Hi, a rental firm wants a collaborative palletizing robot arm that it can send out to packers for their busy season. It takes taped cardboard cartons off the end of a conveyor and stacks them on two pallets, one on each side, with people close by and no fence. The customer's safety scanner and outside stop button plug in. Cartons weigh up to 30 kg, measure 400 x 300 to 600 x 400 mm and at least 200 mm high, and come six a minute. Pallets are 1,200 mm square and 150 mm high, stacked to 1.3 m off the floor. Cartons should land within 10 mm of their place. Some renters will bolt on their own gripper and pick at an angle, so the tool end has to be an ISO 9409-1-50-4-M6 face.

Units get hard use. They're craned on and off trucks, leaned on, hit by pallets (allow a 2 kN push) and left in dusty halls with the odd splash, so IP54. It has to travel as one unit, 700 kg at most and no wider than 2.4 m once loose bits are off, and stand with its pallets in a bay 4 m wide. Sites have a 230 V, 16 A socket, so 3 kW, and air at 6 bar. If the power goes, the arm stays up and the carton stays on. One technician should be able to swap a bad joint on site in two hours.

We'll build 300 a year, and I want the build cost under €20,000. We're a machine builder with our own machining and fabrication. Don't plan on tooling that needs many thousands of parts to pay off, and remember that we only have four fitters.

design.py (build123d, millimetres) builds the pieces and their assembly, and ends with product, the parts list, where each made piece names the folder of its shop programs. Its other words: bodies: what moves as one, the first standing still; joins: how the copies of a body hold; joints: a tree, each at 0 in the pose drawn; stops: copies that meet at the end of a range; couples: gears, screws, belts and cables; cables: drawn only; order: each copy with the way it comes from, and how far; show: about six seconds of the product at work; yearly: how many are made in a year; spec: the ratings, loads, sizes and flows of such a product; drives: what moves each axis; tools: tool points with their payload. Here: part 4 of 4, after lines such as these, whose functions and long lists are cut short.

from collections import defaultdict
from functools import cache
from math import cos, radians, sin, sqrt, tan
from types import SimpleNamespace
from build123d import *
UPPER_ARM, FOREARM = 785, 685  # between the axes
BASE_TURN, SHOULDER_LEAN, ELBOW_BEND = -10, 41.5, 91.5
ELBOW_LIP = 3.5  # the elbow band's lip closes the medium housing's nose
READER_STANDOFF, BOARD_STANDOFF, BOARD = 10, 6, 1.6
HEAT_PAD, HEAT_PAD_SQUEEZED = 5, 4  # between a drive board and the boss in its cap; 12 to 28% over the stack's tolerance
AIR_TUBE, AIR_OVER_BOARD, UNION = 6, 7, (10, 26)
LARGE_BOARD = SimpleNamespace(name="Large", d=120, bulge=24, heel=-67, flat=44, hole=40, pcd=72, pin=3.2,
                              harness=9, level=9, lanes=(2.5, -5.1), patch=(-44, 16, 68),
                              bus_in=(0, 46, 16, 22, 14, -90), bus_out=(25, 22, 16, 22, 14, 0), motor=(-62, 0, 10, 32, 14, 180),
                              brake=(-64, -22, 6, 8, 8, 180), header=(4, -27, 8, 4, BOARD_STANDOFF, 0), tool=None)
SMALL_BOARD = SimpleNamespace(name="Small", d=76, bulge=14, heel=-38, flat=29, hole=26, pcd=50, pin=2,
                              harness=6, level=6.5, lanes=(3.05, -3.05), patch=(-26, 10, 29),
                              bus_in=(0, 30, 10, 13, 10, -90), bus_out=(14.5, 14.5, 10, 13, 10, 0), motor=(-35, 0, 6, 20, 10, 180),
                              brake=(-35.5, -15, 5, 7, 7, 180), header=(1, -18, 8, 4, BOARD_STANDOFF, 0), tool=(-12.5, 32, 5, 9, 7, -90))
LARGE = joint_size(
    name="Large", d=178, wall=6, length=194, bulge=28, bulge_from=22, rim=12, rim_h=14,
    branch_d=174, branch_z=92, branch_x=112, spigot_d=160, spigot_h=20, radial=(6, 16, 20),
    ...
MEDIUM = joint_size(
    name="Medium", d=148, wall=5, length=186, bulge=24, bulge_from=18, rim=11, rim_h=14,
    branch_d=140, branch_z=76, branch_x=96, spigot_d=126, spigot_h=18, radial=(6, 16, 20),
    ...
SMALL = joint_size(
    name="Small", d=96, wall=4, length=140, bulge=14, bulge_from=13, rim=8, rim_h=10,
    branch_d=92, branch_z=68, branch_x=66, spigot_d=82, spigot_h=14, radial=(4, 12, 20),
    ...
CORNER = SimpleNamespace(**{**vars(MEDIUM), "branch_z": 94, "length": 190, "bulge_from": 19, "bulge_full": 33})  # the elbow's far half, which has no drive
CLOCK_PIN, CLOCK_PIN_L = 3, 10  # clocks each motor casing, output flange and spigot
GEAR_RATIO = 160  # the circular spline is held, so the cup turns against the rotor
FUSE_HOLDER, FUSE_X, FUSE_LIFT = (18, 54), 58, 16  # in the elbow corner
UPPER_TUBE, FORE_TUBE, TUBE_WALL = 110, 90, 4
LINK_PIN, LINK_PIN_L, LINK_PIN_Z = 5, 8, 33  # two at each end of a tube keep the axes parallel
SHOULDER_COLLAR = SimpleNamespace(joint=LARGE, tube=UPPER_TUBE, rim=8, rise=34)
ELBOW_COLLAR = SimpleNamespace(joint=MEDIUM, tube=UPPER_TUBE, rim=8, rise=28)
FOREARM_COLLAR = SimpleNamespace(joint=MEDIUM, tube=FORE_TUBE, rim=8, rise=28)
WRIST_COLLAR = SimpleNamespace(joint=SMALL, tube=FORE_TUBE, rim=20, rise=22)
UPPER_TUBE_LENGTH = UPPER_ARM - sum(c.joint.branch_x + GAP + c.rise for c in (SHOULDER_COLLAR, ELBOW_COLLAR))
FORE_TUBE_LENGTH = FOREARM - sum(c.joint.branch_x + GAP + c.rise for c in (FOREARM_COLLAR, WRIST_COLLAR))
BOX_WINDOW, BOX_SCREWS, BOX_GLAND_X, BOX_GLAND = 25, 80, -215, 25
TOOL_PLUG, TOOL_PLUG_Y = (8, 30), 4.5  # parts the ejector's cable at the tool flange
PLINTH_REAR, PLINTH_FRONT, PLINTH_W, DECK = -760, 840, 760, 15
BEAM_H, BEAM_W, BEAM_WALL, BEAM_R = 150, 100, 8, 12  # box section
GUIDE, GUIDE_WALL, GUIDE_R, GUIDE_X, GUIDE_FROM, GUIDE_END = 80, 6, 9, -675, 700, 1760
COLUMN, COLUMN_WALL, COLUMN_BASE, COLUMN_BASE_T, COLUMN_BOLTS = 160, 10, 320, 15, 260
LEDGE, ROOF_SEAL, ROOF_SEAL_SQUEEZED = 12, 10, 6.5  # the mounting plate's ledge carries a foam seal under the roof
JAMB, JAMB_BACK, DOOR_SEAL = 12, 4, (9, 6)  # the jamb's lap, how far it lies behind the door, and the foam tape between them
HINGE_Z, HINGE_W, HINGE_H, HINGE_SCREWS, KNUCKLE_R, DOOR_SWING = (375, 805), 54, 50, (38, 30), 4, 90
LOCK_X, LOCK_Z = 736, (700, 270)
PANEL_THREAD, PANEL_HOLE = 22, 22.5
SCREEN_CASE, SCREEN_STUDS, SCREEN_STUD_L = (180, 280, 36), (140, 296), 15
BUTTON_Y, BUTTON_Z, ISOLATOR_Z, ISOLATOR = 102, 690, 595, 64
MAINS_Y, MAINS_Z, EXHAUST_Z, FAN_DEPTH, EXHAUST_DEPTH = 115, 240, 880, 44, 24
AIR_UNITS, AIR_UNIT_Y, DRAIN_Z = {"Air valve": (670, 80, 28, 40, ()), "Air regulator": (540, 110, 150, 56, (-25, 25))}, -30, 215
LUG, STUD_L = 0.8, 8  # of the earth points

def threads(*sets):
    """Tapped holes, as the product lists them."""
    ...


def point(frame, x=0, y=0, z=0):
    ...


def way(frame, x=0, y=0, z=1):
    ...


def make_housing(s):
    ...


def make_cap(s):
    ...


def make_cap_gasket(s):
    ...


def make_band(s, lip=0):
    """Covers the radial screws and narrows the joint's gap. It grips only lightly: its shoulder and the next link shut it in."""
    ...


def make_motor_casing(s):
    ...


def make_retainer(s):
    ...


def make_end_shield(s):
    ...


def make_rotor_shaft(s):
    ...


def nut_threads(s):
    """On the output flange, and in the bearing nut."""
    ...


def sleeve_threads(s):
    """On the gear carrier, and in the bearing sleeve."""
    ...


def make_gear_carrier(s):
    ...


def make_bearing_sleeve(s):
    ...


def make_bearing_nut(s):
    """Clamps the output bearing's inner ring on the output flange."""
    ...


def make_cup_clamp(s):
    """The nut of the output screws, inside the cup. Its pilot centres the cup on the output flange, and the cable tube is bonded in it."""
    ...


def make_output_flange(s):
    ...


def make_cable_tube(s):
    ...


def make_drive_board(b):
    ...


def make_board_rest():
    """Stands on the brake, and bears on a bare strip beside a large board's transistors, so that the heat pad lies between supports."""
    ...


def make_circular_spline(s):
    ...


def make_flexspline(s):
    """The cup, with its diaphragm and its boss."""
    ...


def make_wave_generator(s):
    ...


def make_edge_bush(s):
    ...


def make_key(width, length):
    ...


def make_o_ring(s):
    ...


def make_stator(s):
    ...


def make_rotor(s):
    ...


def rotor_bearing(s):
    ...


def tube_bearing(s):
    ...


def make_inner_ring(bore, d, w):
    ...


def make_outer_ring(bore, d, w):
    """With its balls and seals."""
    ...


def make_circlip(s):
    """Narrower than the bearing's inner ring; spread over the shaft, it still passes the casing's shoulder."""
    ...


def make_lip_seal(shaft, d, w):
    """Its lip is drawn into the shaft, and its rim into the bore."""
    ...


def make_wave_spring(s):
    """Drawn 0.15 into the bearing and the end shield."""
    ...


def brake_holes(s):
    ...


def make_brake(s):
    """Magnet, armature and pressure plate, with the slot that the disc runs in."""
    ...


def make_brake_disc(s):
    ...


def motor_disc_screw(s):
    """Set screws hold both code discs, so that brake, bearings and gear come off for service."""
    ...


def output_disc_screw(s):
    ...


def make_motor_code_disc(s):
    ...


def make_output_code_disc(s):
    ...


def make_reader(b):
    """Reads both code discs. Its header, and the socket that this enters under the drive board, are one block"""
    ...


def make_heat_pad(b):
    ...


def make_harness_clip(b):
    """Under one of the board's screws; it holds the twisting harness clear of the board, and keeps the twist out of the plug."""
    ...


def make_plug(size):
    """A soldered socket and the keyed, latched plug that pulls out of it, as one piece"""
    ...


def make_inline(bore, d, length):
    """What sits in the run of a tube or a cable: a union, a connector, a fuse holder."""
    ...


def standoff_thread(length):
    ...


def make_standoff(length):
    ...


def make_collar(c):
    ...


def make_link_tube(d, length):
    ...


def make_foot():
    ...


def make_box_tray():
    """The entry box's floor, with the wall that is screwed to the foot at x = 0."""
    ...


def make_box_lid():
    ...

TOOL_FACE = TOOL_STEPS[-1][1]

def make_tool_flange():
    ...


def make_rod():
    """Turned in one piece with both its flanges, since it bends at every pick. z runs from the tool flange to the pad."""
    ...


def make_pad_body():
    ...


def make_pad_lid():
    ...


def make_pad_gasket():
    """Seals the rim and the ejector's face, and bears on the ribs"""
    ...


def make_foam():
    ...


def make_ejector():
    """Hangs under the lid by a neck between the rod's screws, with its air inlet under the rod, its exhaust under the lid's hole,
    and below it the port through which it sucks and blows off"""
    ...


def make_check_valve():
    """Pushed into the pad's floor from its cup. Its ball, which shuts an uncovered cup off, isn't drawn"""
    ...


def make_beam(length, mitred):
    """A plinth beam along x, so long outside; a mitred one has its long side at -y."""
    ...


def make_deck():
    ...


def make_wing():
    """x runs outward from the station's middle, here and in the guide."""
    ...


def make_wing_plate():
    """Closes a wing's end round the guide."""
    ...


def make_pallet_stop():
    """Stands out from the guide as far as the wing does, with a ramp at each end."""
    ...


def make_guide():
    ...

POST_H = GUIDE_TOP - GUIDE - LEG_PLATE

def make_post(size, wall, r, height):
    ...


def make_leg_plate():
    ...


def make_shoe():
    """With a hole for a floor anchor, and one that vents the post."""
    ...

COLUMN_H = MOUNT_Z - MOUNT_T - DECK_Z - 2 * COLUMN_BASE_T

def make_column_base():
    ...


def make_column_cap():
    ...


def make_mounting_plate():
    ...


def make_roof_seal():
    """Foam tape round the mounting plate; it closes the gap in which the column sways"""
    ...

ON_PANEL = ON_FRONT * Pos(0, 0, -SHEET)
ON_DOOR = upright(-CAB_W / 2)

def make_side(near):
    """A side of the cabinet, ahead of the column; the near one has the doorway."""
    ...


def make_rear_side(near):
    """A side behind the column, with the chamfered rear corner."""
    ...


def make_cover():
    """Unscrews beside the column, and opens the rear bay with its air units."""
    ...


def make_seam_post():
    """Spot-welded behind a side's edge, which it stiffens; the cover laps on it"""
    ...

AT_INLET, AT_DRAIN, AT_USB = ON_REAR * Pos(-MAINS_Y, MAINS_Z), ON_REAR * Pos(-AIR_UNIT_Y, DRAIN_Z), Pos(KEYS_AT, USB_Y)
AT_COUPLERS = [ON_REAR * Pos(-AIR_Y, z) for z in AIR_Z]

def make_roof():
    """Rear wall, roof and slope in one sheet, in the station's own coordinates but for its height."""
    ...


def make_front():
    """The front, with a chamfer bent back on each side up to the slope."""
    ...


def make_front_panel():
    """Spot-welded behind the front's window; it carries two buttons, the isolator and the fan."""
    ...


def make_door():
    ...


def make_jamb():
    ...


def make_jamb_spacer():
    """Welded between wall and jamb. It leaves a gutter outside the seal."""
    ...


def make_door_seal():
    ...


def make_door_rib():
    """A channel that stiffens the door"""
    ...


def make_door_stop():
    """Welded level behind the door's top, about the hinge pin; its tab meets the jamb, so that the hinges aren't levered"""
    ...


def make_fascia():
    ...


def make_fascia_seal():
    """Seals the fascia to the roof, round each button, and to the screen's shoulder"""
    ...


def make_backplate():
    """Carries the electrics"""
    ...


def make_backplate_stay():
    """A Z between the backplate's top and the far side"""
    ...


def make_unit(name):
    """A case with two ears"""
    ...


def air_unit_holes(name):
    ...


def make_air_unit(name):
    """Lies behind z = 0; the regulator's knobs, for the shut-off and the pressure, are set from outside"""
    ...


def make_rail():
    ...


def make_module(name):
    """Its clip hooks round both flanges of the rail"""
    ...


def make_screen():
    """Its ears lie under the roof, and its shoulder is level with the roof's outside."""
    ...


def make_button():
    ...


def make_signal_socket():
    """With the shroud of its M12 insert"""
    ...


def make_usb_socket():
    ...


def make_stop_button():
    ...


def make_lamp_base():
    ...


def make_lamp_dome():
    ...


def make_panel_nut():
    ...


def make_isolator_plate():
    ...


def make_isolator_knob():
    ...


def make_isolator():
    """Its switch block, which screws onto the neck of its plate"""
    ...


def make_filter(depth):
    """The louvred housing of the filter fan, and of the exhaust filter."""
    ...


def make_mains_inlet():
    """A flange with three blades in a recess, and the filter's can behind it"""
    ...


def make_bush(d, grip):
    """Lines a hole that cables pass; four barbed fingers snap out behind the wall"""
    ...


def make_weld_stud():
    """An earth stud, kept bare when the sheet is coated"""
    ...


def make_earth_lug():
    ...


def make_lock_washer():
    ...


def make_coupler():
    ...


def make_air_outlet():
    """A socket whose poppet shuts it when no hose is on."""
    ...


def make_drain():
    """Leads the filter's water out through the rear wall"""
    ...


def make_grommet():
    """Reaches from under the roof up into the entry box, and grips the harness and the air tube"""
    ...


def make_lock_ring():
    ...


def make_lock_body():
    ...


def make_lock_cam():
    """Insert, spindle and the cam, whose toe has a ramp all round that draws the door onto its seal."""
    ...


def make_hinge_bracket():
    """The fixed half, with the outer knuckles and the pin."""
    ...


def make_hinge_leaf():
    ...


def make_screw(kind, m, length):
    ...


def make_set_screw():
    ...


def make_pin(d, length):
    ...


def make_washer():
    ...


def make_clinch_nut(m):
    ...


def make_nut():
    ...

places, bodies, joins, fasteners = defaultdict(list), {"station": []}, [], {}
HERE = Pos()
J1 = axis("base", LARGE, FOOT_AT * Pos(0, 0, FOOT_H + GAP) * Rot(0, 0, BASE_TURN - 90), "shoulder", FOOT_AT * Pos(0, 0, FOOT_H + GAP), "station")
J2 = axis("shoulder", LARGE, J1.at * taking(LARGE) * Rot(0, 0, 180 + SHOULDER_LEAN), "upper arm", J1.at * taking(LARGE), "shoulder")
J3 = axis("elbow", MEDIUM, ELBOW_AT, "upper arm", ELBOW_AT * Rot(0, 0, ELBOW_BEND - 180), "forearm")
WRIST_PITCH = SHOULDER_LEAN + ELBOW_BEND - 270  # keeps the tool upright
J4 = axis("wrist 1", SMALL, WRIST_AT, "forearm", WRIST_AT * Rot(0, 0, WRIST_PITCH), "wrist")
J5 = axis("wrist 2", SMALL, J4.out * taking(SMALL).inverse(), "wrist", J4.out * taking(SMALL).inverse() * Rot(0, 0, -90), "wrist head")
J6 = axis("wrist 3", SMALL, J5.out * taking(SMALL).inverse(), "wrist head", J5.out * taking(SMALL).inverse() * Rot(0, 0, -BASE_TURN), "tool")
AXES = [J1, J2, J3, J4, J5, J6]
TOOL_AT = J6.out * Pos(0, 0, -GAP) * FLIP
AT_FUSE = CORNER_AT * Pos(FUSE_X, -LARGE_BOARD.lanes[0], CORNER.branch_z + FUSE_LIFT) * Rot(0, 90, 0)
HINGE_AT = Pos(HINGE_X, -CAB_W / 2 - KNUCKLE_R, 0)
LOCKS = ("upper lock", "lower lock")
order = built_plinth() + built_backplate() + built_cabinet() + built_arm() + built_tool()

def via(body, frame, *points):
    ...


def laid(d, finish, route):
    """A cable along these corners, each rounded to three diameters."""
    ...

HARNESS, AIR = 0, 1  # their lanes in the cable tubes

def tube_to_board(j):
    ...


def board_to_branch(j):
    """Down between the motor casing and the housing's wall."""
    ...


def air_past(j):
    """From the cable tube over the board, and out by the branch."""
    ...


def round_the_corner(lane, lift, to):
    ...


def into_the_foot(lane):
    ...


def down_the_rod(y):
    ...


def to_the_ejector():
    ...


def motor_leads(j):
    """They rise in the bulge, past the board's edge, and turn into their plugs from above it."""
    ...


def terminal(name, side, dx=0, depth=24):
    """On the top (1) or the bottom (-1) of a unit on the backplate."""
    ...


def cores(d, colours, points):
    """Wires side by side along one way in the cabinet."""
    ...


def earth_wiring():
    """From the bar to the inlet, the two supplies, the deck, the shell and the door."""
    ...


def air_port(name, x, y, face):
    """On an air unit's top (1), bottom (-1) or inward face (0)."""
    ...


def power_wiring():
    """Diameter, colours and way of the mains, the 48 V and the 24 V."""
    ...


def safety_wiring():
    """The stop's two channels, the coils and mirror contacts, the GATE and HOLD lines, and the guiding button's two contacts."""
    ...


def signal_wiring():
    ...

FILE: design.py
def cabinet_wiring():
    trunk = terminal("Arm terminals", 1, 10, 20)
    harness = via("station", HERE, trunk, (*trunk[:2], 765), (400, 100, 860), (BOX_GLAND_X, 125, 860)) + into_the_foot(HARNESS) + tube_to_board(J1)
    wires = [wire for run in power_wiring() + safety_wiring() + signal_wiring() for wire in cores(*run)]
    return wires + earth_wiring() + [laid(LARGE_BOARD.harness, "black rubber", harness)]


def air_tubes():
    at = lambda *points: via("station", HERE, *points)
    u_turn = lambda a, x, b: at(a, (x, *a[1:]), (x, *b[1:]), b)
    inlet, outlet, drain = (point(place, z=-20) for place in (*AT_COUPLERS, AT_DRAIN))
    valve, bowl = air_port("Air valve", 0, 20, 1), air_port("Air regulator", 0, 40, -1)
    to_the_pad = at(valve, (*valve[:2], 760)) + into_the_foot(AIR) + air_past(J1) + air_past(J2) + air_past(J3)[::-1]
    to_the_pad += round_the_corner(AIR, 0, CORNER.branch_x + 60) + air_past(J4)[::-1] + air_past(J5)[::-1] + air_past(J6)[::-1]
    tubes = [(8, u_turn(inlet, -195, air_port("Air regulator", 35, -40, 0))), (AIR_TUBE, u_turn(outlet, -180, air_port("Air regulator", -25, -40, 0))),
             (8, at(air_port("Air regulator", 0, 20, 1), air_port("Air valve", 0, 20, -1))), (4, at(bowl, (*bowl[:2], DRAIN_Z), drain)),
             (AIR_TUBE, to_the_pad + down_the_rod(SMALL_BOARD.lanes[AIR]))]
    return [laid(d, "light blue plastic", route) for d, route in tubes]


def arm_wiring():
    inward = lambda j: board_to_branch(j)[::-1]
    outward = lambda j: tube_to_board(j)[::-1]
    over_the_air = via("upper arm", J2.at, (UPPER_ARM / 2, 0, LARGE.branch_z + 20))
    trunk = [board_to_branch(J1) + tube_to_board(J2), board_to_branch(J2) + over_the_air + inward(J3),
             outward(J3) + round_the_corner(HARNESS, FUSE_LIFT, FUSE_X)]
    wrist = [via("forearm", AT_FUSE, (0, 0, 0), (0, 0, 80)) + inward(J4), outward(J4) + inward(J5), outward(J5) + inward(J6)]
    runs = [(LARGE_BOARD.harness, route) for route in trunk] + [(SMALL_BOARD.harness, route) for route in wrist] + [(3, to_the_ejector())]
    return [laid(d, "black rubber", route) for d, route in runs] + [lead for j in AXES for lead in motor_leads(j)]


def copies(piece, shape):
    return [at * shape for at in places[piece]]


if __name__ == "__main__":
    assembly = Compound(children=[
        *copies("Side beam", make_beam(PLINTH_FRONT - PLINTH_REAR, True)),  # Side beam
        *copies("End beam", make_beam(PLINTH_W, True)),  # End beam
        *copies("Cross beam", make_beam(PLINTH_W - 2 * BEAM_W, False)),  # Cross beam
        *copies("Deck", make_deck()),  # Deck
        *copies("Wing", make_wing()),  # Wing
        *copies("Wing plate", make_wing_plate()),  # Wing plate
        *copies("Guide", make_guide()),  # Guide
        *copies("Guide post", make_post(GUIDE, GUIDE_WALL, GUIDE_R, POST_H)),  # Guide post
        *copies("Guide end plate", make_leg_plate()),  # Guide end plate
        *copies("Guide shoe", make_shoe()),  # Guide shoe
        *copies("Pallet stop", make_pallet_stop()),  # Pallet stop
        *copies("Column base", make_column_base()),  # Column base
        *copies("Column", make_post(COLUMN, COLUMN_WALL, 2 * COLUMN_WALL, COLUMN_H)),  # Column
        *copies("Column cap", make_column_cap()),  # Column cap
        *copies("Mounting plate", make_mounting_plate()),  # Mounting plate
        *copies("Roof seal", make_roof_seal()),  # Roof seal
        *copies("Near side", make_side(True)),  # Near side
        *copies("Far side", make_side(False)),  # Far side
        *copies("Near rear side", make_rear_side(True)),  # Near rear side
        *copies("Far rear side", make_rear_side(False)),  # Far rear side
        *copies("Column cover", make_cover()),  # Column cover
        *copies("Seam post", make_seam_post()),  # Seam post
        *copies("Roof", make_roof()),  # Roof
        *copies("Front", make_front()),  # Front
        *copies("Front panel", make_front_panel()),  # Front panel
        *copies("Jamb", make_jamb()),  # Jamb
        *copies("Jamb spacer", make_jamb_spacer()),  # Jamb spacer
        *copies("Door seal", make_door_seal()),  # Door seal
        *copies("Door", make_door()),  # Door
        *copies("Door rib", make_door_rib()),  # Door rib
        *copies("Door stop", make_door_stop()),  # Door stop
        *copies("Hinge bracket", make_hinge_bracket()),  # Hinge bracket
        *copies("Hinge leaf", make_hinge_leaf()),  # Hinge leaf
        *copies("Lock body", make_lock_body()),  # Lock body
        *copies("Lock cam", make_lock_cam()),  # Lock cam
        *copies("Lock ring", make_lock_ring()),  # Lock ring
        *copies("Fascia", make_fascia()),  # Fascia
        *copies("Fascia seal", make_fascia_seal()),  # Fascia seal
        *copies("Screen", make_screen()),  # Screen
        *copies("Button", make_button()),  # Button
        *copies("Stop button", make_stop_button()),  # Stop button
        *copies("USB socket", make_usb_socket()),  # USB socket
        *copies("Signal socket", make_signal_socket()),  # Signal socket
        *copies("Lamp base", make_lamp_base()),  # Lamp base
        *copies("Lamp dome", make_lamp_dome()),  # Lamp dome
        *copies("Panel nut", make_panel_nut()),  # Panel nut
        *copies("Isolator plate", make_isolator_plate()),  # Isolator plate
        *copies("Isolator knob", make_isolator_knob()),  # Isolator knob
        *copies("Isolator", make_isolator()),  # Isolator
        *copies("Filter fan", make_filter(FAN_DEPTH)),  # Filter fan
        *copies("Exhaust filter", make_filter(EXHAUST_DEPTH)),  # Exhaust filter
        *copies("Grommet", make_grommet()),  # Grommet
        *copies("Backplate", make_backplate()),  # Backplate
        *copies("Backplate stay", make_backplate_stay()),  # Backplate stay
        *copies("Rail", make_rail()),  # Rail
        *copies("Foot", make_foot()),  # Foot
        *copies("Box tray", make_box_tray()),  # Box tray
        *copies("Box lid", make_box_lid()),  # Box lid
        *copies("Air coupler", make_coupler()),  # Air coupler
        *copies("Air outlet", make_air_outlet()),  # Air outlet
        *copies("Drain", make_drain()),  # Drain
        *copies("Mains inlet", make_mains_inlet()),  # Mains inlet
        *copies("Earth lug", make_earth_lug()),  # Earth lug
        *copies("Earth lock washer", make_lock_washer()),  # Earth lock washer
        *copies("Earth stud", make_weld_stud()),  # Earth stud
        *copies("Box bush", make_bush(BOX_WINDOW, 20)),  # Box bush
        *copies("Earth bar", make_unit("Earth bar")),  # Earth bar
        *copies("Arm terminals", make_unit("Arm terminals")),  # Arm terminals
        *copies("Arm supply", make_unit("Arm supply")),  # Arm supply
        *copies("Controller", make_unit("Controller")),  # Controller
        *copies("Brake chopper", make_unit("Brake chopper")),  # Brake chopper
        *copies("Precharge resistor", make_unit("Precharge resistor")),  # Precharge resistor
        *copies("Air regulator", make_air_unit("Air regulator")),  # Air regulator
        *copies("Air valve", make_air_unit("Air valve")),  # Air valve
        *copies("Breaker", make_module("Breaker")),  # Breaker
        *copies("Control supply", make_module("Control supply")),  # Control supply
        *copies("Safety relay", make_module("Safety relay")),  # Safety relay
        *copies("Control fuses", make_module("Control fuses")),  # Control fuses
        *copies("Arm breaker", make_module("Arm breaker")),  # Arm breaker
        *copies("Contactor", make_module("Contactor")),  # Contactor
        *copies("Precharge relay", make_module("Precharge relay")),  # Precharge relay
        *copies("Large housing", make_housing(LARGE)),  # Large housing
        *copies("Large cap", make_cap(LARGE)),  # Large cap
        *copies("Large gasket", make_cap_gasket(LARGE)),  # Large gasket
        *copies("Large band", make_band(LARGE)),  # Large band
        *copies("Large motor casing", make_motor_casing(LARGE)),  # Large motor casing
        *copies("Large lip seal", make_lip_seal(LARGE.shaft_d, LARGE.bearing_d, LARGE.seal)),  # Large lip seal
        *copies("Large circlip", make_circlip(LARGE)),  # Large circlip
        *copies("Large bearing outer", make_outer_ring(*rotor_bearing(LARGE))),  # Large bearing outer
        *copies("Large bearing inner", make_inner_ring(*rotor_bearing(LARGE))),  # Large bearing inner
        *copies("Large retainer", make_retainer(LARGE)),  # Large retainer
        *copies("Large stator", make_stator(LARGE)),  # Large stator
        *copies("Large rotor", make_rotor(LARGE)),  # Large rotor
        *copies("Large rotor shaft", make_rotor_shaft(LARGE)),  # Large rotor shaft
        *copies("Large wave spring", make_wave_spring(LARGE)),  # Large wave spring
        *copies("Large end shield", make_end_shield(LARGE)),  # Large end shield
        *copies("Large brake", make_brake(LARGE)),  # Large brake
        *copies("Large brake disc", make_brake_disc(LARGE)),  # Large brake disc
        *copies("Base brake", make_brake(LARGE)),  # Base brake
        *copies("Base brake disc", make_brake_disc(LARGE)),  # Base brake disc
        *copies("Large motor code disc", make_motor_code_disc(LARGE)),  # Large motor code disc
        *copies("Large output code disc", make_output_code_disc(LARGE)),  # Large output code disc
        *copies("Large flexspline", make_flexspline(LARGE)),  # Large flexspline
        *copies("Large circular spline", make_circular_spline(LARGE)),  # Large circular spline
        *copies("Large wave generator", make_wave_generator(LARGE)),  # Large wave generator
        *copies("Large output flange", make_output_flange(LARGE)),  # Large output flange

        *copies("Large output bearing outer", make_outer_ring(*LARGE.cross)),  # Large output bearing outer
        *copies("Large output bearing inner", make_inner_ring(*LARGE.cross)),  # Large output bearing inner
        *copies("Large bearing sleeve", make_bearing_sleeve(LARGE)),  # Large bearing sleeve
        *copies("Large bearing nut", make_bearing_nut(LARGE)),  # Large bearing nut
        *copies("Large gear carrier", make_gear_carrier(LARGE)),  # Large gear carrier
        *copies("Large cup clamp", make_cup_clamp(LARGE)),  # Large cup clamp
        *copies("Large edge bush", make_edge_bush(LARGE)),  # Large edge bush
        *copies("Large cable tube", make_cable_tube(LARGE)),  # Large cable tube
        *copies("Large tube bearing outer", make_outer_ring(*tube_bearing(LARGE))),  # Large tube bearing outer
        *copies("Large tube bearing inner", make_inner_ring(*tube_bearing(LARGE))),  # Large tube bearing inner
        *copies("Large tube seal", make_lip_seal(LARGE.tube_d, LARGE.tube_seat, LARGE.tube_seal)),  # Large tube seal
        *copies("Large O-ring", make_o_ring(LARGE)),  # Large O-ring
        *copies("Medium housing", make_housing(MEDIUM)),  # Medium housing
        *copies("Medium cap", make_cap(MEDIUM)),  # Medium cap
        *copies("Medium gasket", make_cap_gasket(MEDIUM)),  # Medium gasket
        *copies("Medium band", make_band(MEDIUM)),  # Medium band
        *copies("Medium motor casing", make_motor_casing(MEDIUM)),  # Medium motor casing
        *copies("Medium lip seal", make_lip_seal(MEDIUM.shaft_d, MEDIUM.bearing_d, MEDIUM.seal)),  # Medium lip seal
        *copies("Medium circlip", make_circlip(MEDIUM)),  # Medium circlip
        *copies("Medium bearing outer", make_outer_ring(*rotor_bearing(MEDIUM))),  # Medium bearing outer
        *copies("Medium bearing inner", make_inner_ring(*rotor_bearing(MEDIUM))),  # Medium bearing inner
        *copies("Medium retainer", make_retainer(MEDIUM)),  # Medium retainer
        *copies("Medium stator", make_stator(MEDIUM)),  # Medium stator
        *copies("Medium rotor", make_rotor(MEDIUM)),  # Medium rotor
        *copies("Medium rotor shaft", make_rotor_shaft(MEDIUM)),  # Medium rotor shaft
        *copies("Medium wave spring", make_wave_spring(MEDIUM)),  # Medium wave spring
        *copies("Medium end shield", make_end_shield(MEDIUM)),  # Medium end shield
        *copies("Medium brake", make_brake(MEDIUM)),  # Medium brake
        *copies("Medium brake disc", make_brake_disc(MEDIUM)),  # Medium brake disc
        *copies("Medium motor code disc", make_motor_code_disc(MEDIUM)),  # Medium motor code disc
        *copies("Medium output code disc", make_output_code_disc(MEDIUM)),  # Medium output code disc
        *copies("Medium flexspline", make_flexspline(MEDIUM)),  # Medium flexspline
        *copies("Medium circular spline", make_circular_spline(MEDIUM)),  # Medium circular spline
        *copies("Medium wave generator", make_wave_generator(MEDIUM)),  # Medium wave generator
        *copies("Medium output flange", make_output_flange(MEDIUM)),  # Medium output flange
        *copies("Medium output bearing outer", make_outer_ring(*MEDIUM.cross)),  # Medium output bearing outer
        *copies("Medium output bearing inner", make_inner_ring(*MEDIUM.cross)),  # Medium output bearing inner
        *copies("Medium bearing sleeve", make_bearing_sleeve(MEDIUM)),  # Medium bearing sleeve
        *copies("Medium bearing nut", make_bearing_nut(MEDIUM)),  # Medium bearing nut
        *copies("Medium gear carrier", make_gear_carrier(MEDIUM)),  # Medium gear carrier
        *copies("Medium cup clamp", make_cup_clamp(MEDIUM)),  # Medium cup clamp
        *copies("Medium edge bush", make_edge_bush(MEDIUM)),  # Medium edge bush
        *copies("Medium cable tube", make_cable_tube(MEDIUM)),  # Medium cable tube
        *copies("Medium tube bearing outer", make_outer_ring(*tube_bearing(MEDIUM))),  # Medium tube bearing outer
        *copies("Medium tube bearing inner", make_inner_ring(*tube_bearing(MEDIUM))),  # Medium tube bearing inner
        *copies("Medium tube seal", make_lip_seal(MEDIUM.tube_d, MEDIUM.tube_seat, MEDIUM.tube_seal)),  # Medium tube seal
        *copies("Medium O-ring", make_o_ring(MEDIUM)),  # Medium O-ring
        *copies("Small housing", make_housing(SMALL)),  # Small housing
        *copies("Small cap", make_cap(SMALL)),  # Small cap
        *copies("Small gasket", make_cap_gasket(SMALL)),  # Small gasket
        *copies("Small band", make_band(SMALL)),  # Small band
        *copies("Small motor casing", make_motor_casing(SMALL)),  # Small motor casing
        *copies("Small lip seal", make_lip_seal(SMALL.shaft_d, SMALL.bearing_d, SMALL.seal)),  # Small lip seal
        *copies("Small circlip", make_circlip(SMALL)),  # Small circlip
        *copies("Small bearing outer", make_outer_ring(*rotor_bearing(SMALL))),  # Small bearing outer
        *copies("Small bearing inner", make_inner_ring(*rotor_bearing(SMALL))),  # Small bearing inner
        *copies("Small retainer", make_retainer(SMALL)),  # Small retainer
        *copies("Small stator", make_stator(SMALL)),  # Small stator
        *copies("Small rotor", make_rotor(SMALL)),  # Small rotor
        *copies("Small rotor shaft", make_rotor_shaft(SMALL)),  # Small rotor shaft
        *copies("Small wave spring", make_wave_spring(SMALL)),  # Small wave spring
        *copies("Small end shield", make_end_shield(SMALL)),  # Small end shield
        *copies("Small brake", make_brake(SMALL)),  # Small brake
        *copies("Small brake disc", make_brake_disc(SMALL)),  # Small brake disc
        *copies("Small motor code disc", make_motor_code_disc(SMALL)),  # Small motor code disc
        *copies("Small output code disc", make_output_code_disc(SMALL)),  # Small output code disc
        *copies("Small flexspline", make_flexspline(SMALL)),  # Small flexspline
        *copies("Small circular spline", make_circular_spline(SMALL)),  # Small circular spline
        *copies("Small wave generator", make_wave_generator(SMALL)),  # Small wave generator
        *copies("Small output flange", make_output_flange(SMALL)),  # Small output flange
        *copies("Small output bearing outer", make_outer_ring(*SMALL.cross)),  # Small output bearing outer
        *copies("Small output bearing inner", make_inner_ring(*SMALL.cross)),  # Small output bearing inner
        *copies("Small bearing sleeve", make_bearing_sleeve(SMALL)),  # Small bearing sleeve
        *copies("Small bearing nut", make_bearing_nut(SMALL)),  # Small bearing nut
        *copies("Small gear carrier", make_gear_carrier(SMALL)),  # Small gear carrier
        *copies("Small cup clamp", make_cup_clamp(SMALL)),  # Small cup clamp
        *copies("Small edge bush", make_edge_bush(SMALL)),  # Small edge bush
        *copies("Small cable tube", make_cable_tube(SMALL)),  # Small cable tube
        *copies("Small tube bearing outer", make_outer_ring(*tube_bearing(SMALL))),  # Small tube bearing outer
        *copies("Small tube bearing inner", make_inner_ring(*tube_bearing(SMALL))),  # Small tube bearing inner
        *copies("Small tube seal", make_lip_seal(SMALL.tube_d, SMALL.tube_seat, SMALL.tube_seal)),  # Small tube seal
        *copies("Small O-ring", make_o_ring(SMALL)),  # Small O-ring
        *copies("Large drive board", make_drive_board(LARGE_BOARD)),  # Large drive board
        *copies("Large encoder reader", make_reader(LARGE_BOARD)),  # Large encoder reader
        *copies("Large bus plug", make_plug(LARGE_BOARD.bus_in)),  # Large bus plug
        *copies("Large motor plug", make_plug(LARGE_BOARD.motor)),  # Large motor plug
        *copies("Large brake plug", make_plug(LARGE_BOARD.brake)),  # Large brake plug
        *copies("Large harness clip", make_harness_clip(LARGE_BOARD)),  # Large harness clip
        *copies("Large heat pad", make_heat_pad(LARGE_BOARD)),  # Large heat pad
        *copies("Board rest", make_board_rest()),  # Board rest
        *copies("Small drive board", make_drive_board(SMALL_BOARD)),  # Small drive board
        *copies("Small encoder reader", make_reader(SMALL_BOARD)),  # Small encoder reader
        *copies("Small bus plug", make_plug(SMALL_BOARD.bus_in)),  # Small bus plug
        *copies("Small motor plug", make_plug(SMALL_BOARD.motor)),  # Small motor plug
        *copies("Small brake plug", make_plug(SMALL_BOARD.brake)),  # Small brake plug
        *copies("Small harness clip", make_harness_clip(SMALL_BOARD)),  # Small harness clip
        *copies("Small heat pad", make_heat_pad(SMALL_BOARD)),  # Small heat pad
        *copies("Tool plug", make_plug(SMALL_BOARD.tool)),  # Tool plug
        *copies("Air union", make_inline(AIR_TUBE, *UNION)),  # Air union
        *copies("Wrist fuse", make_inline(LARGE_BOARD.harness, *FUSE_HOLDER)),  # Wrist fuse
        *copies("Tool connector", make_inline(3, *TOOL_PLUG)),  # Tool connector
        *copies("Elbow band", make_band(MEDIUM, ELBOW_LIP)),  # Elbow band
        *copies("Foot band", make_band(LARGE)),  # Foot band
        *copies("Elbow corner", make_housing(CORNER)),  # Elbow corner
        *copies("Shoulder collar", make_collar(SHOULDER_COLLAR)),  # Shoulder collar
        *copies("Elbow collar", make_collar(ELBOW_COLLAR)),  # Elbow collar
        *copies("Forearm collar", make_collar(FOREARM_COLLAR)),  # Forearm collar
        *copies("Wrist collar", make_collar(WRIST_COLLAR)),  # Wrist collar
        *copies("Upper arm tube", make_link_tube(UPPER_TUBE, UPPER_TUBE_LENGTH)),  # Upper arm tube
        *copies("Forearm tube", make_link_tube(FORE_TUBE, FORE_TUBE_LENGTH)),  # Forearm tube
        *copies("Rod", make_rod()),  # Rod
        *copies("Tool flange", make_tool_flange()),  # Tool flange
        *copies("Pad lid", make_pad_lid()),  # Pad lid
        *copies("Pad gasket", make_pad_gasket()),  # Pad gasket
        *copies("Pad body", make_pad_body()),  # Pad body
        *copies("Foam", make_foam()),  # Foam
        *copies("Ejector", make_ejector()),  # Ejector
        *copies("Check valve", make_check_valve()),  # Check valve
        *copies("Standoff M3x10", make_standoff(READER_STANDOFF)),  # Standoff M3x10
        *copies("Standoff M3x6", make_standoff(BOARD_STANDOFF)),  # Standoff M3x6
        *copies("Foot dowel", make_pin(8, 20)),  # Foot dowel
        *copies("Tool dowel", make_pin(6, 12)),  # Tool dowel
        *copies("Clocking pin", make_pin(CLOCK_PIN, CLOCK_PIN_L)),  # Clocking pin
        *copies("Link pin", make_pin(LINK_PIN, LINK_PIN_L)),  # Link pin
        *copies("Key 3x10", make_key(*LARGE.key)),  # Key 3x10
        *copies("Key 2x6", make_key(*SMALL.key)),  # Key 2x6
        *copies("Set screw M3x4", make_set_screw()),  # Set screw M3x4
        *copies("Stud", make_pin(4, SCREEN_STUD_L)),  # Stud
        *copies("Nut M4", make_nut()),  # Nut M4
        *copies("Washer M12", make_washer()),  # Washer M12
        *copies("Clinch nut M3", make_clinch_nut(3)),  # Clinch nut M3
        *copies("Clinch nut M4", make_clinch_nut(4)),  # Clinch nut M4
        *copies("Button screw M3x6", make_screw("ISO7380", 3, 6)),  # Button screw M3x6
        *copies("Button screw M4x6", make_screw("ISO7380", 4, 6)),  # Button screw M4x6
        *copies("Button screw M4x8", make_screw("ISO7380", 4, 8)),  # Button screw M4x8
        *copies("Button screw M6x12", make_screw("ISO7380", 6, 12)),  # Button screw M6x12
        *copies("Button screw M6x16", make_screw("ISO7380", 6, 16)),  # Button screw M6x16
        *copies("Button screw M10x12", make_screw("ISO7380", 10, 12)),  # Button screw M10x12
        *copies("Cap screw M10x25", make_screw("ISO4762", 10, 25)),  # Cap screw M10x25
        *copies("Cap screw M12x25", make_screw("ISO4762", 12, 25)),  # Cap screw M12x25
        *copies("Cap screw M12x30", make_screw("ISO4762", 12, 30)),  # Cap screw M12x30
        *copies("Cap screw M12x50", make_screw("ISO4762", 12, 50)),  # Cap screw M12x50
        *copies("Cap screw M3x10", make_screw("ISO4762", 3, 10)),  # Cap screw M3x10
        *copies("Cap screw M3x12", make_screw("ISO4762", 3, 12)),  # Cap screw M3x12
        *copies("Cap screw M3x16", make_screw("ISO4762", 3, 16)),  # Cap screw M3x16
        *copies("Cap screw M4x12", make_screw("ISO4762", 4, 12)),  # Cap screw M4x12
        *copies("Cap screw M4x14", make_screw("ISO4762", 4, 14)),  # Cap screw M4x14
        *copies("Cap screw M4x16", make_screw("ISO4762", 4, 16)),  # Cap screw M4x16
        *copies("Cap screw M4x20", make_screw("ISO4762", 4, 20)),  # Cap screw M4x20
        *copies("Cap screw M4x25", make_screw("ISO4762", 4, 25)),  # Cap screw M4x25
        *copies("Cap screw M5x12", make_screw("ISO4762", 5, 12)),  # Cap screw M5x12
        *copies("Cap screw M5x20", make_screw("ISO4762", 5, 20)),  # Cap screw M5x20
        *copies("Cap screw M6x12", make_screw("ISO4762", 6, 12)),  # Cap screw M6x12
        *copies("Cap screw M6x16", make_screw("ISO4762", 6, 16)),  # Cap screw M6x16
        *copies("Cap screw M6x20", make_screw("ISO4762", 6, 20)),  # Cap screw M6x20
        *copies("Cap screw M6x25", make_screw("ISO4762", 6, 25)),  # Cap screw M6x25
        *copies("Cap screw M8x30", make_screw("ISO4762", 8, 30)),  # Cap screw M8x30
        *copies("Countersunk screw M4x12", make_screw("ISO10642", 4, 12)),  # Countersunk screw M4x12
        *copies("Countersunk screw M4x16", make_screw("ISO10642", 4, 16)),  # Countersunk screw M4x16
        *copies("Countersunk screw M6x16", make_screw("ISO10642", 6, 16)),  # Countersunk screw M6x16
    ])

# ================================================================ the product
SILVER, BLACK, WHITE, PLINTH_GREY = "#cfd0d0 paint", "#232322 paint", "#e6e6df paint", "#383836 paint"
pieces = {}


def made(name, material, finish, folder=None, **more):
    pieces[name] = {"folder": folder or name.lower().replace(" ", "_"), "material": material, "finish": finish, **more}


def bought(name, what, finish, material, grams, **more):
    pieces[name] = {"bought": what, "finish": finish, "material": material, "grams": grams, **more}


def panel_thread(male, z0, z1):
    return [{"male": male, "d": PANEL_THREAD, "pitch": 1, "from": [0, 0, z0], "to": [0, 0, z1]}]


def brake_unit(name, s, grams, holding):
    what = f"spring-applied brake 48 V {round(s.brake_d / 8)} W {holding} N m"
    bought(f"{name} brake", what, "blackened steel", "steel", round(0.88 * grams), threads=threads(*brake_holes(s)))
    bought(f"{name} brake disc", what, "steel", "steel", round(0.12 * grams))


def ball_bearing(name, number, sizes, grams):
    for ring, share in (("inner", 0.35), ("outer", 0.65)):
        bought(f"{name} {ring}", f"deep groove ball bearing {number}-2RS, " + " x ".join(map(str, sizes)), "steel", "steel", round(share * grams, 1))


# Grams of gear, output bearing, stator, rotor, rotor bearing and brake; the motor's rating, the brake's torque, and the output bearing's load ratings.
# These give static moments of 3370, 1470 and 380 N m; the arm puts 850 N m on the base's bearing, up to 300 on the elbow's and 160 on a wrist's.
CATALOGUE = {"Large": (2300, 720, 1950, 640, 130, 950, "2350 W 7 N m", 8, "C 25 kN, C0 46.7 kN"),
             "Medium": (1700, 400, 1250, 480, 33, 650, "1300 W 3.9 N m", 4.5, "C 12.5 kN, C0 24.1 kN"),
             "Small": (420, 100, 310, 55, 24, 190, "400 W 0.8 N m", 1.5, "C 6 kN, C0 9.8 kN")}
for s in (LARGE, MEDIUM, SMALL):
    n, (gear, cross, stator, rotor, bearing, brake, rating, holding, bears) = s.name, CATALOGUE[s.name]
    made(f"{n} housing", "aluminium A356", SILVER)
    made(f"{n} cap", "aluminium 6061-T6", SILVER)
    made(f"{n} gasket", "rubber NBR", "#9a9c9c rubber")
    made(f"{n} band", "rubber NBR", "#d2d3d3 rubber")
    for piece in ("motor casing", "end shield"):
        made(f"{n} {piece}", "aluminium 6061-T6", "aluminium")
    made(f"{n} cable tube", "stainless steel 304", "stainless steel")
    for piece, thread in zip(("output flange", "gear carrier", "bearing sleeve"), (nut_threads(s)[0], *sleeve_threads(s))):
        made(f"{n} {piece}", "aluminium 7075-T6", "aluminium", threads=[thread])
    made(f"{n} bearing nut", "steel C45", "steel", threads=[nut_threads(s)[1]])
    made(f"{n} cup clamp", "alloy steel 42CrMo4", "steel")
    made(f"{n} rotor shaft", "alloy steel 42CrMo4", "steel")
    made(f"{n} retainer", "steel DC01", "zinc steel")
    reducer = f"strain wave reducer, component set, high-torque cup type as CSG-{s.gear}-{GEAR_RATIO}-2A, with a solid wave generator bored {s.wave_seat}"
    rollers = f"crossed roller bearing, size {s.cross_name}, sealed, one-piece rings, " + " x ".join(map(str, s.cross)) + f", {bears}"
    motor = f"frameless motor {s.stator_d} x {s.stack} mm 48 V {rating}, with thermistor"
    bought(f"{n} flexspline", reducer, "blackened steel", "steel", round(0.15 * gear))
    bought(f"{n} circular spline", reducer, "steel", "steel", round(0.45 * gear))
    bought(f"{n} wave generator", reducer, "steel", "steel", round(0.4 * gear))
    for ring, share in (("inner", 0.28), ("outer", 0.72)):
        bought(f"{n} output bearing {ring}", rollers, "steel", "steel", round(share * cross))
    bought(f"{n} stator", motor, "copper", "steel", stator)
    bought(f"{n} rotor", motor, "blackened steel", "steel", rotor)
    ball_bearing(f"{n} bearing", s.bearing, rotor_bearing(s), bearing)
    ball_bearing(f"{n} tube bearing", s.tube_bearing, tube_bearing(s), s.tube_d / 4)
    bought(f"{n} lip seal", f"rotary shaft seal {s.shaft_d} x {s.bearing_d} x {s.seal} FKM", "black rubber", "rubber FKM", round(s.bearing_d / 5))
    bought(f"{n} tube seal", f"rotary shaft seal {s.tube_d} x {s.tube_seat} x {s.tube_seal} FKM", "black rubber", "rubber FKM", round(s.tube_d / 10))
    bought(f"{n} edge bush", f"push-in cable bush for a {s.tube_bore} mm hole", "black plastic", "PA6", round(s.tube_bore / 40, 1))
    pieces[f"{n} O-ring"] = {"bought": f"ORING {s.pilot[0]}x{s.cord}"}
    bought(f"{n} circlip", f"circlip without lugs, snap ring SW {s.shaft_d}", "blackened steel", "spring steel", round(s.shaft_d / 12, 1), flexible=True)
    bought(f"{n} wave spring", f"wave spring for bearing {s.bearing}", "blackened steel", "spring steel", round(s.bearing_d / 45, 1), flexible=True)
    brake_unit(n, s, brake, holding)
    bought(f"{n} motor code disc", f"magnetic code ring {s.code_d} mm, bore {s.code_seat}", "dark grey plastic", "aluminium", round(s.code_d / 3),
           threads=threads(motor_disc_screw(s)))
    bought(f"{n} output code disc", f"magnetic code ring {s.code_d - 11} mm, bore {s.tube_d}", "dark grey plastic", "aluminium", round(s.code_d / 5),
           threads=threads(output_disc_screw(s)))
for width, length in (LARGE.key, SMALL.key):
    bought(f"Key {width}x{length}", f"parallel key DIN 6885 A {width} x {width} x {length}", "steel", "steel C45", round(width ** 2 * length / 135, 1))
made("Board rest", "phenolic laminate", "brown plastic")
brake_unit("Base", LARGE, CATALOGUE["Large"][5], 3)  # it holds no weight, and lighter springs keep a carton on the pad when it bites
for b, amps in ((LARGE_BOARD, 80), (SMALL_BOARD, 30)):
    made(f"{b.name} drive board", "FR4", "green plastic")
    bought(f"{b.name} encoder reader", f"two-track absolute encoder reader 3.3 V, {b.pcd + 9} mm", "green plastic", "FR4", round(b.pcd / 4))
    bought(f"{b.name} bus plug", f"keyed power and data connector 2+4 poles 60 V {amps} A", "yellow plastic", "PA6", round(amps / 6))
    bought(f"{b.name} motor plug", f"keyed motor connector 3+2 poles 60 V {amps} A", "yellow plastic", "PA6", round(amps / 6))
    bought(f"{b.name} brake plug", f"keyed connector 2 poles 3 A, {b.brake[3]} mm", "white plastic", "PA6", 1)
    bought(f"{b.name} harness clip", f"screw-down cable clamp {b.harness} mm", "black plastic", "PA6", 1)
    bought(f"{b.name} heat pad", f"self-adhesive soft thermal gap pad 6 W/m K, {b.patch[1]} x {b.patch[2]} x {HEAT_PAD}", "light blue rubber", "silicone",
           round(b.patch[1] * b.patch[2] * HEAT_PAD / 330))
bought("Wrist fuse", "in-line harness joint with fuse 25 A 58 V DC", "black plastic", "PA6 V0", 22)
bought("Tool connector", "in-line connector M5, 4 poles", "black plastic", "PA6", 4)
bought("Tool plug", "keyed connector 4 poles 2 A", "white plastic", "PA6", 1)
bought("Air union", "push-in union for 6 mm tube", "dark grey plastic", "PBT-GF30", 3)
made("Elbow band", "rubber NBR", "#d2d3d3 rubber")
made("Foot band", "rubber NBR", "#232322 rubber", "large_band")
made("Elbow corner", "aluminium A356", SILVER)
made("Foot", "aluminium A356", BLACK)
for name in ("Shoulder collar", "Elbow collar", "Forearm collar", "Wrist collar", "Tool flange"):
    made(name, "aluminium 6061-T6", SILVER)
for name in ("Upper arm tube", "Forearm tube", "Rod", "Pad lid", "Pad body"):
    made(name, "aluminium 6061-T6", BLACK)
made("Fascia", "aluminium 5052-H32", BLACK)
made("Pad gasket", "rubber NBR", "black rubber")
for name in ("Foam", "Fascia seal"):
    made(name, "foam", "#1a1a1a foam")
for name in ("Box tray", "Box lid"):
    made(name, "steel DC01", BLACK)
for name in ("Side beam", "End beam", "Cross beam", "Deck", "Wing", "Wing plate"):
    made(name, "mild steel S235", PLINTH_GREY)
for name in ("Guide", "Guide post", "Guide end plate", "Guide shoe", "Pallet stop"):
    made(name, "mild steel S235", "#b4b4ae paint")
for name in ("Column", "Column base", "Column cap", "Mounting plate"):
    made(name, "mild steel S235", BLACK)
for name in ("Near side", "Far side", "Near rear side", "Far rear side", "Column cover", "Roof", "Front", "Front panel", "Jamb", "Door", "Door rib",
             "Door stop", "Seam post"):
    made(name, "steel DC01", WHITE)
made("Jamb spacer", "mild steel S235", WHITE)
for name in ("Backplate", "Backplate stay"):
    made(name, "galvanised steel DX51D", "zinc steel")
for name, what in {**fasteners, "Foot dowel": "ISO2338 8x20", "Tool dowel": "ISO2338 6x12", "Clocking pin": "ISO2338 3x10", "Stud": f"STUD M4x{SCREEN_STUD_L}",
                   "Link pin": "ISO2338 5x8", "Set screw M3x4": "ISO4026 M3x4",
                   "Nut M4": "ISO4032 M4", "Washer M12": "ISO7089 M12", "Clinch nut M3": "CLINCH M3", "Clinch nut M4": "CLINCH M4"}.items():
    pieces[name] = {"bought": what}
# Screws, bearing nuts and bearing sleeves in the arm go in with medium threadlocker, screws in the pad with thread sealant
for name in ("Stud", "Link pin", "Countersunk screw M4x16", "Button screw M10x12"):
    pieces[name]["finish"] = "blackened steel"
for length in (READER_STANDOFF, BOARD_STANDOFF):
    bought(f"Standoff M3x{length}", f"hexagon standoff M3 x {length}, male and female", "brass", "brass", length / 7,
           threads=[{"male": True, "d": 3, "pitch": 0.5, "from": [0, 0, 0], "to": [0, 0, -5]},
                    {"male": False, "d": 3, "pitch": 0.5, "from": [0, 0, length], "to": [0, 0, length - standoff_thread(length)]}])
bought("Ejector", "twin multi-stage vacuum ejector 5 bar, 180 L/min of air, sucks 260 L/min at 20 kPa and 170 at 30, "
       "with filter, non-return valve, piloted 3/2 solenoid valve 12 V 1 W that turns the air from the nozzles to the blow-off, "
       "and vacuum switch 12 to 24 V", "dark grey plastic", "PA6-GF30", 130)
bought("Check valve", "push-in ball check valve for area grippers, 6 mm, shuts above 12 L/min", "white plastic", "acetal (POM)", 0.4)
bought("Arm supply", "power supply 230 V to 48 V 62 A 3000 W", "aluminium", "aluminium", 4000)
bought("Controller", "robot controller 24 V 40 W with bus master and I/O", "dark grey paint", "aluminium", 1600)
bought("Brake chopper", "brake chopper 54 V with resistor 300 W", "aluminium", "aluminium", 650)
bought("Air regulator", "air service unit G1/4, 0.5 to 8 bar: lockable shut-off, filter with automatic drain, regulator, pressure switch 24 V",
       "light grey plastic", "aluminium", 780, threads=threads(air_unit_holes("Air regulator")))
bought("Air valve", "bistable solenoid valve 3/2 G1/4 24 V 3 W", "dark grey plastic", "aluminium", 240, threads=threads(air_unit_holes("Air valve")))
bought("Rail", "top-hat rail EN 60715, 35 x 7.5", "zinc steel", "steel", 150)
bought("Breaker", "circuit breaker 2 poles C16 230 V with rail clip", "white plastic", "PA6 V0", 230)
bought("Control supply", "power supply 230 V to 24 V 10 A with rail clip", "aluminium", "aluminium", 900)
bought("Safety relay", "configurable two-channel safety relay 24 V, four inputs, three timed coil outputs, contacts 60 V 4 A delayed by 0.6 s, with rail clip",
       "yellow plastic", "PA6 V0", 330)
bought("Arm breaker", "circuit breaker 63 A 80 V DC with rail clip", "white plastic", "PA6 V0", 240)
bought("Control fuses", "fuse terminals, two of 2 A 80 V DC, with rail clip", "light grey plastic", "PA6 V0", 45)
bought("Contactor", "contactor 60 V DC 63 A with mirror contact, coil 24 V, with rail clip", "dark grey plastic", "PA6 V0", 480)
bought("Precharge relay", "relay with force-guided contacts 60 V DC 6 A, coil 24 V, with rail clip", "light grey plastic", "PA6 V0", 70)
bought("Precharge resistor", "wire-wound resistor 10 ohm 50 W in an aluminium case", "aluminium", "aluminium", 30)
bought("Screen", "open-frame touch panel 12.1 inch 24 V 15 W, sealed front", "#dde8ee plastic", "glass", 1700)
# Buttons are drawn as one piece, without their stroke, and all 22 mm fittings without their own sealing rings
bought("Button", "push button 22 mm 24 V, a make and a break contact", "stainless steel", "stainless steel", 35, threads=panel_thread(True, 0, -14))
bought("Stop button", "emergency stop button 22 mm, two break contacts", "#d2202a plastic", "PA6", 40, threads=panel_thread(True, 0, -14))
bought("Lamp base", "dome signal lamp 24 V 2 W", "black plastic", "PC", 50, threads=panel_thread(True, 0, -14))
bought("Lamp dome", "dome signal lamp 24 V 2 W", "white plastic", "PC", 15)
bought("Air coupler", "bulkhead air coupler plug NW 7.2, M22 x 1", "chrome", "brass", 85, threads=panel_thread(True, 0, -14))
bought("Air outlet", "bulkhead air coupler socket NW 5, self-sealing, M22 x 1", "chrome", "brass", 95, threads=panel_thread(True, 0, -14))
bought("Drain", "bulkhead union for 4 mm tube, M22 x 1", "black plastic", "PA6", 12, threads=panel_thread(True, 0, -14))
bought("Signal socket", "panel socket M12, 8 poles 30 V 2 A, in a 22 mm adapter", "chrome", "brass", 30, threads=panel_thread(True, 0, -14))
bought("USB socket", "panel socket USB A, 22 mm", "dark grey plastic", "PA6", 15, threads=panel_thread(True, 0, -14))
bought("Mains inlet", "mains inlet socket IEC C20 230 V 16 A with line filter", "black plastic", "PA6 V0", 130)
bought("Arm terminals", "terminal block 2+4 poles 60 V 76 A", "light grey plastic", "PA6 V0", 90)
bought("Earth bar", "earth terminal bar, 6 ways", "brass", "brass", 70)
bought("Earth stud", "weld stud M4 x 8, ISO 13918", "steel", "mild steel S235", 1,
       threads=[{"male": True, "d": 4, "pitch": 0.7, "from": [0, 0, LUG], "to": [0, 0, STUD_L]}])
bought("Earth lug", "ring terminal M4 for 2.5 mm2", "zinc steel", "copper", 1)
bought("Earth lock washer", "serrated lock washer DIN 6798 A4.3", "zinc steel", "spring steel", 0.2)
bought("Box bush", "snap bush for a 25 mm hole", "black plastic", "PA6", 2)
bought("Panel nut", "panel nut M22 x 1", "brass", "brass", 8, threads=panel_thread(False, 0, 4))
bought("Isolator plate", "isolator's operator, red on yellow", "#e2c414 plastic", "PA6 V0", 45, threads=panel_thread(True, 0, -12))
bought("Isolator knob", "isolator's operator, red on yellow", "#d41414 plastic", "PA6 V0", 25)
bought("Isolator", "isolator switch 2 poles 230 V 32 A", "light grey plastic", "PA6 V0", 130, threads=panel_thread(False, 0, -13))
bought("Filter fan", "filter fan 24 V 4 W", "#8b8c89 plastic", "ABS V0", 300)  # drawn without impeller and mat
bought("Exhaust filter", "louvred exhaust filter with mat", "#8b8c89 plastic", "ABS V0", 120)
bought("Door seal", f"self-adhesive soft EPDM foam sealing tape {DOOR_SEAL[0]} x {DOOR_SEAL[1]}", "#1a1a1a foam", "foam", 16)
bought("Roof seal", f"self-adhesive soft EPDM foam sealing tape {LEDGE} x {ROOF_SEAL}", "#1a1a1a foam", "foam", 12)
bought("Grommet", "double rubber grommet 25 mm with cord grip", "black rubber", "rubber EPDM", 14)
bought("Lock ring", "ring nut M22 x 1 for a quarter-turn lock", "black plastic", "zinc", 10, threads=panel_thread(False, 0, 5))
bought("Lock body", "quarter-turn cam lock with friction washer", "blackened steel", "zinc", 45, threads=panel_thread(True, 5, -2))
bought("Lock cam", "quarter-turn cam lock with friction washer", "chrome", "steel", 35)
for name, grams in (("Hinge bracket", 32), ("Hinge leaf", 24)):
    bought(name, f"butt hinge {HINGE_H} x {HINGE_W}, powder coated", WHITE, "steel", grams)

# Rated is the motor's rated torque through 160 : 1 at 75%, or the gear's limit for average torque (819, 586, 140 N m) where that is less.
# Peak is the gear's limit for starting and stopping: it takes 80, 58 and 24 A of motors with 0.12, 0.12 and 0.08 N m/A.
# With the pad and 30 kg, the shoulder takes up to 780 N m over the pallet's outer row, the elbow about 370 and wrist 1 about 70.
# Stretched out level, the shoulder takes 835 N m: 2% over rated and well under peak, so the arm passes through that pose and doesn't wait in it.
# Cartons are carried with the pad level; turned on its side, one of 30 kg takes 160 N m at the wrist, which is for a moment only.
# The controller keeps the arm off the cabinet and the plinth, and holds it to 2,400 W.
RATINGS = [("station", "shoulder", 180, BASE_TURN, 819, 1147, 120), ("shoulder", "upper arm", 180, SHOULDER_LEAN, 819, 1147, 120),
           ("upper arm", "forearm", 160, ELBOW_BEND, 468, 841, 120),
           ("forearm", "wrist", 180, WRIST_PITCH + 90, 96, 229, 180), ("wrist", "wrist head", 180, 0, 96, 229, 180),
           ("wrist head", "tool", 360, -BASE_TURN, 96, 229, 180)]
joints, couples, drives = [], [], []
for j, (on, moves, travel, pose, rated, peak, speed) in zip(AXES, RATINGS):
    joints.append({"name": j.name, "type": "hinge", "on": on, "moves": moves, "at": point(j.at, z=j.s.branch_z), "axis": way(j.at),
                   "range": [-travel - pose, travel - pose]})
    joints.append({"name": j.rotor, "type": "hinge", "on": j.body, "moves": j.rotor, "at": point(j.at, z=j.s.stack_z), "axis": way(j.at)})
    couples.append({"follows": j.rotor, "drive": j.name, "ratio": -GEAR_RATIO if j.body == on else GEAR_RATIO,
                    "between": [j.wave, j.flexspline if j.body == on else j.spline], "unit": True})
    drives.append({"joint": j.name, "by": [j.stator, j.magnets], "rated": rated, "peak": peak, "speed": speed, "brake": True})
joints.append({"name": "door", "type": "hinge", "on": "station", "moves": "door", "at": point(HINGE_AT, z=HINGE_Z[0]), "axis": [0, 0, -1],
               "range": [0, DOOR_SWING], "after": {lock: 90 for lock in LOCKS}, "holds_by": "hand"})
joints += [{"name": lock, "type": "hinge", "on": "door", "moves": lock, "at": point(ON_DOOR, LOCK_X, z), "axis": [0, 1, 0], "range": [0, 90],
            "holds_by": [f"Lock body-{k + 1}", f"Lock cam-{k + 1}"]} for k, (lock, z) in enumerate(zip(LOCKS, LOCK_Z))]
joints.append({"name": "isolator", "type": "hinge", "on": "station", "moves": "isolator", "at": point(ON_PANEL, 0, ISOLATOR_Z), "axis": [1, 0, 0],
               "range": [0, 90], "holds_by": ["Isolator plate-1", "Isolator knob-1"]})

product = {
    "name": "Collaborative palletizing robot, 30 kg",
    "yearly": 300,
    "pieces": pieces,
    "bodies": bodies,
    "joins": joins,
    "joints": joints,
    "couples": couples,
    "drives": drives,
    "stops": [{"joint": "door", "at": 0, "between": ["Door-1", "Door seal-1"]}, {"joint": "door", "at": DOOR_SWING, "between": ["Door stop-1", "Jamb-1"]}],
    "tools": [{"on": "Tool flange-1", "at": point(TOOL_AT, z=TOOL_FACE), "payload_kg": 30}],
    # 230 V, 16 A: filtered inlet, isolator, breaker, then the two supplies. Earth goes to the bar, and from it to both supplies and to a stud on deck, shell and door.
    # 48 V, 62 A: arm supply, 63 A breaker, two contactors in series in the plus, the arm terminals with the chopper, then the harness from board to board.
    # Precharge: the first contactor closes on an open circuit; the precharge relay then charges the boards' 2.8 mF through 10 ohm across the second
    # (4.8 A at most, 28 ms, 3.3 J). The second closes 0.3 s later if the boards report over 46 V; if not, the safety relay drops all three.
    # The harness has PTFE cores of 6 mm2 as far as the 25 A fuse in the elbow corner, and 2.5 mm2 beyond; the three wrists take 25 A at their rated power.
    # Its contacts are threaded through, then latched in their plugs. It also carries GATE, HOLD and the data pair, in cores of 0.5 mm2.
    # GATE and HOLD, 48 V, 2 A each: from the arm supply through the control fuses and the safety relay's delayed contacts, two in series in each line.
    # GATE alone feeds the gate drivers, and HOLD alone the brake coils and the logic; no board joins either to the bus that the motors feed back into.
    # The stop button, the outside stop and the scanner open both channels of the safety relay. The controller ramps down at once; after 0.6 s the relay
    # drops contactors, precharge, GATE and HOLD, so that the bridges are dead and the brakes close, whatever a processor or a brake's transistor does.
    # Nothing bypasses the relay, and on each board a second transistor, fed from GATE, lies in the brake's line: no brake opens while its bridge is dead.
    # The left button on the front is for guiding by hand. The safety relay watches both its 24 V contacts, and mutes the scanner alone, for 30 s a press;
    # the live drives carry the weight and follow a push at 100 mm/s at most. Without power, 400 N at the pad slips the base's brake and swings the arm aside.
    # The controller's data pair joins the harness at the arm terminals, and ends in a terminator in the sixth board's free bus plug, which isn't drawn
    # 24 V, 10 A: control supply to the controller and the safety relay; the controller feeds screen, buttons, lamps, fan, air valve and pressure switch,
    # and the rear sockets for conveyor, pallet sensors and network. The other two rear sockets go to the safety relay.
    # Each drive board: three half bridges and a thermistor input to its motor by the orange lead (80 A peak on the large board, 24 A on the small),
    # a low-side switch to its brake by the black lead, and 3.3 V and SPI to its encoder reader by the reader's header.
    # The sixth board's tool plug feeds 12 V to the ejector, reads its vacuum switch and switches its blow-off valve; cable and air tube part at the tool flange.
    # Air, 6 bar: rear coupler, service unit, valve, 6 mm tube beside the harness, ejector; the self-sealing outlet passes regulated air to the conveyor.
    # Without current the cabinet's valve stays as it is, and the ejector's feeds the nozzles, so a carton stays held at a stop.
    # Switched on, the ejector's valve shuts the nozzles off and turns the air into the pad, which it fills in under 0.5 s.
    # Check valves shut the uncovered cups off and leave the others wide open, so the switch reads the cups' vacuum; it allows a lift from 24 kPa.
    # On plain liner (Gurley 40 s) 36 cups hold 850 N and 54 cups 1090 N; 30 kg would take 644 N in the fastest swing at full reach,
    # so the controller slows it to 520 N.
    # The push-in ports of service unit, valve and ejector aren't drawn: the tubes end on their faces
    "cables": cabinet_wiring() + arm_wiring() + air_tubes(),
    "order": order,
    "show": [
        {"move": {"shoulder": 8, "elbow": 3, "wrist 1": 11}, "seconds": 0.8},
        {"move": {"shoulder": -20, "elbow": -5, "wrist 1": -25}, "seconds": 1},
        {"move": {"base": 95, "wrist 3": 90}, "seconds": 1.3},
        {"move": {"shoulder": 25, "elbow": 5, "wrist 1": 30}, "seconds": 0.9},
        {"move": {"shoulder": -20, "elbow": -15, "wrist 1": -35, "wrist 2": 25}, "seconds": 0.9},
        {"move": {"base": -90, "wrist 2": 0, "wrist 3": -90}, "seconds": 1.8},
        {"move": {"base": 0, "shoulder": 0, "elbow": 0, "wrist 1": 0, "wrist 3": 0}, "seconds": 1.3}],
    "spec": {"grams": 600000, "volts": 230, "watts": 3000, "mates": [["Tool flange-1", "PCD 50"]]},
}
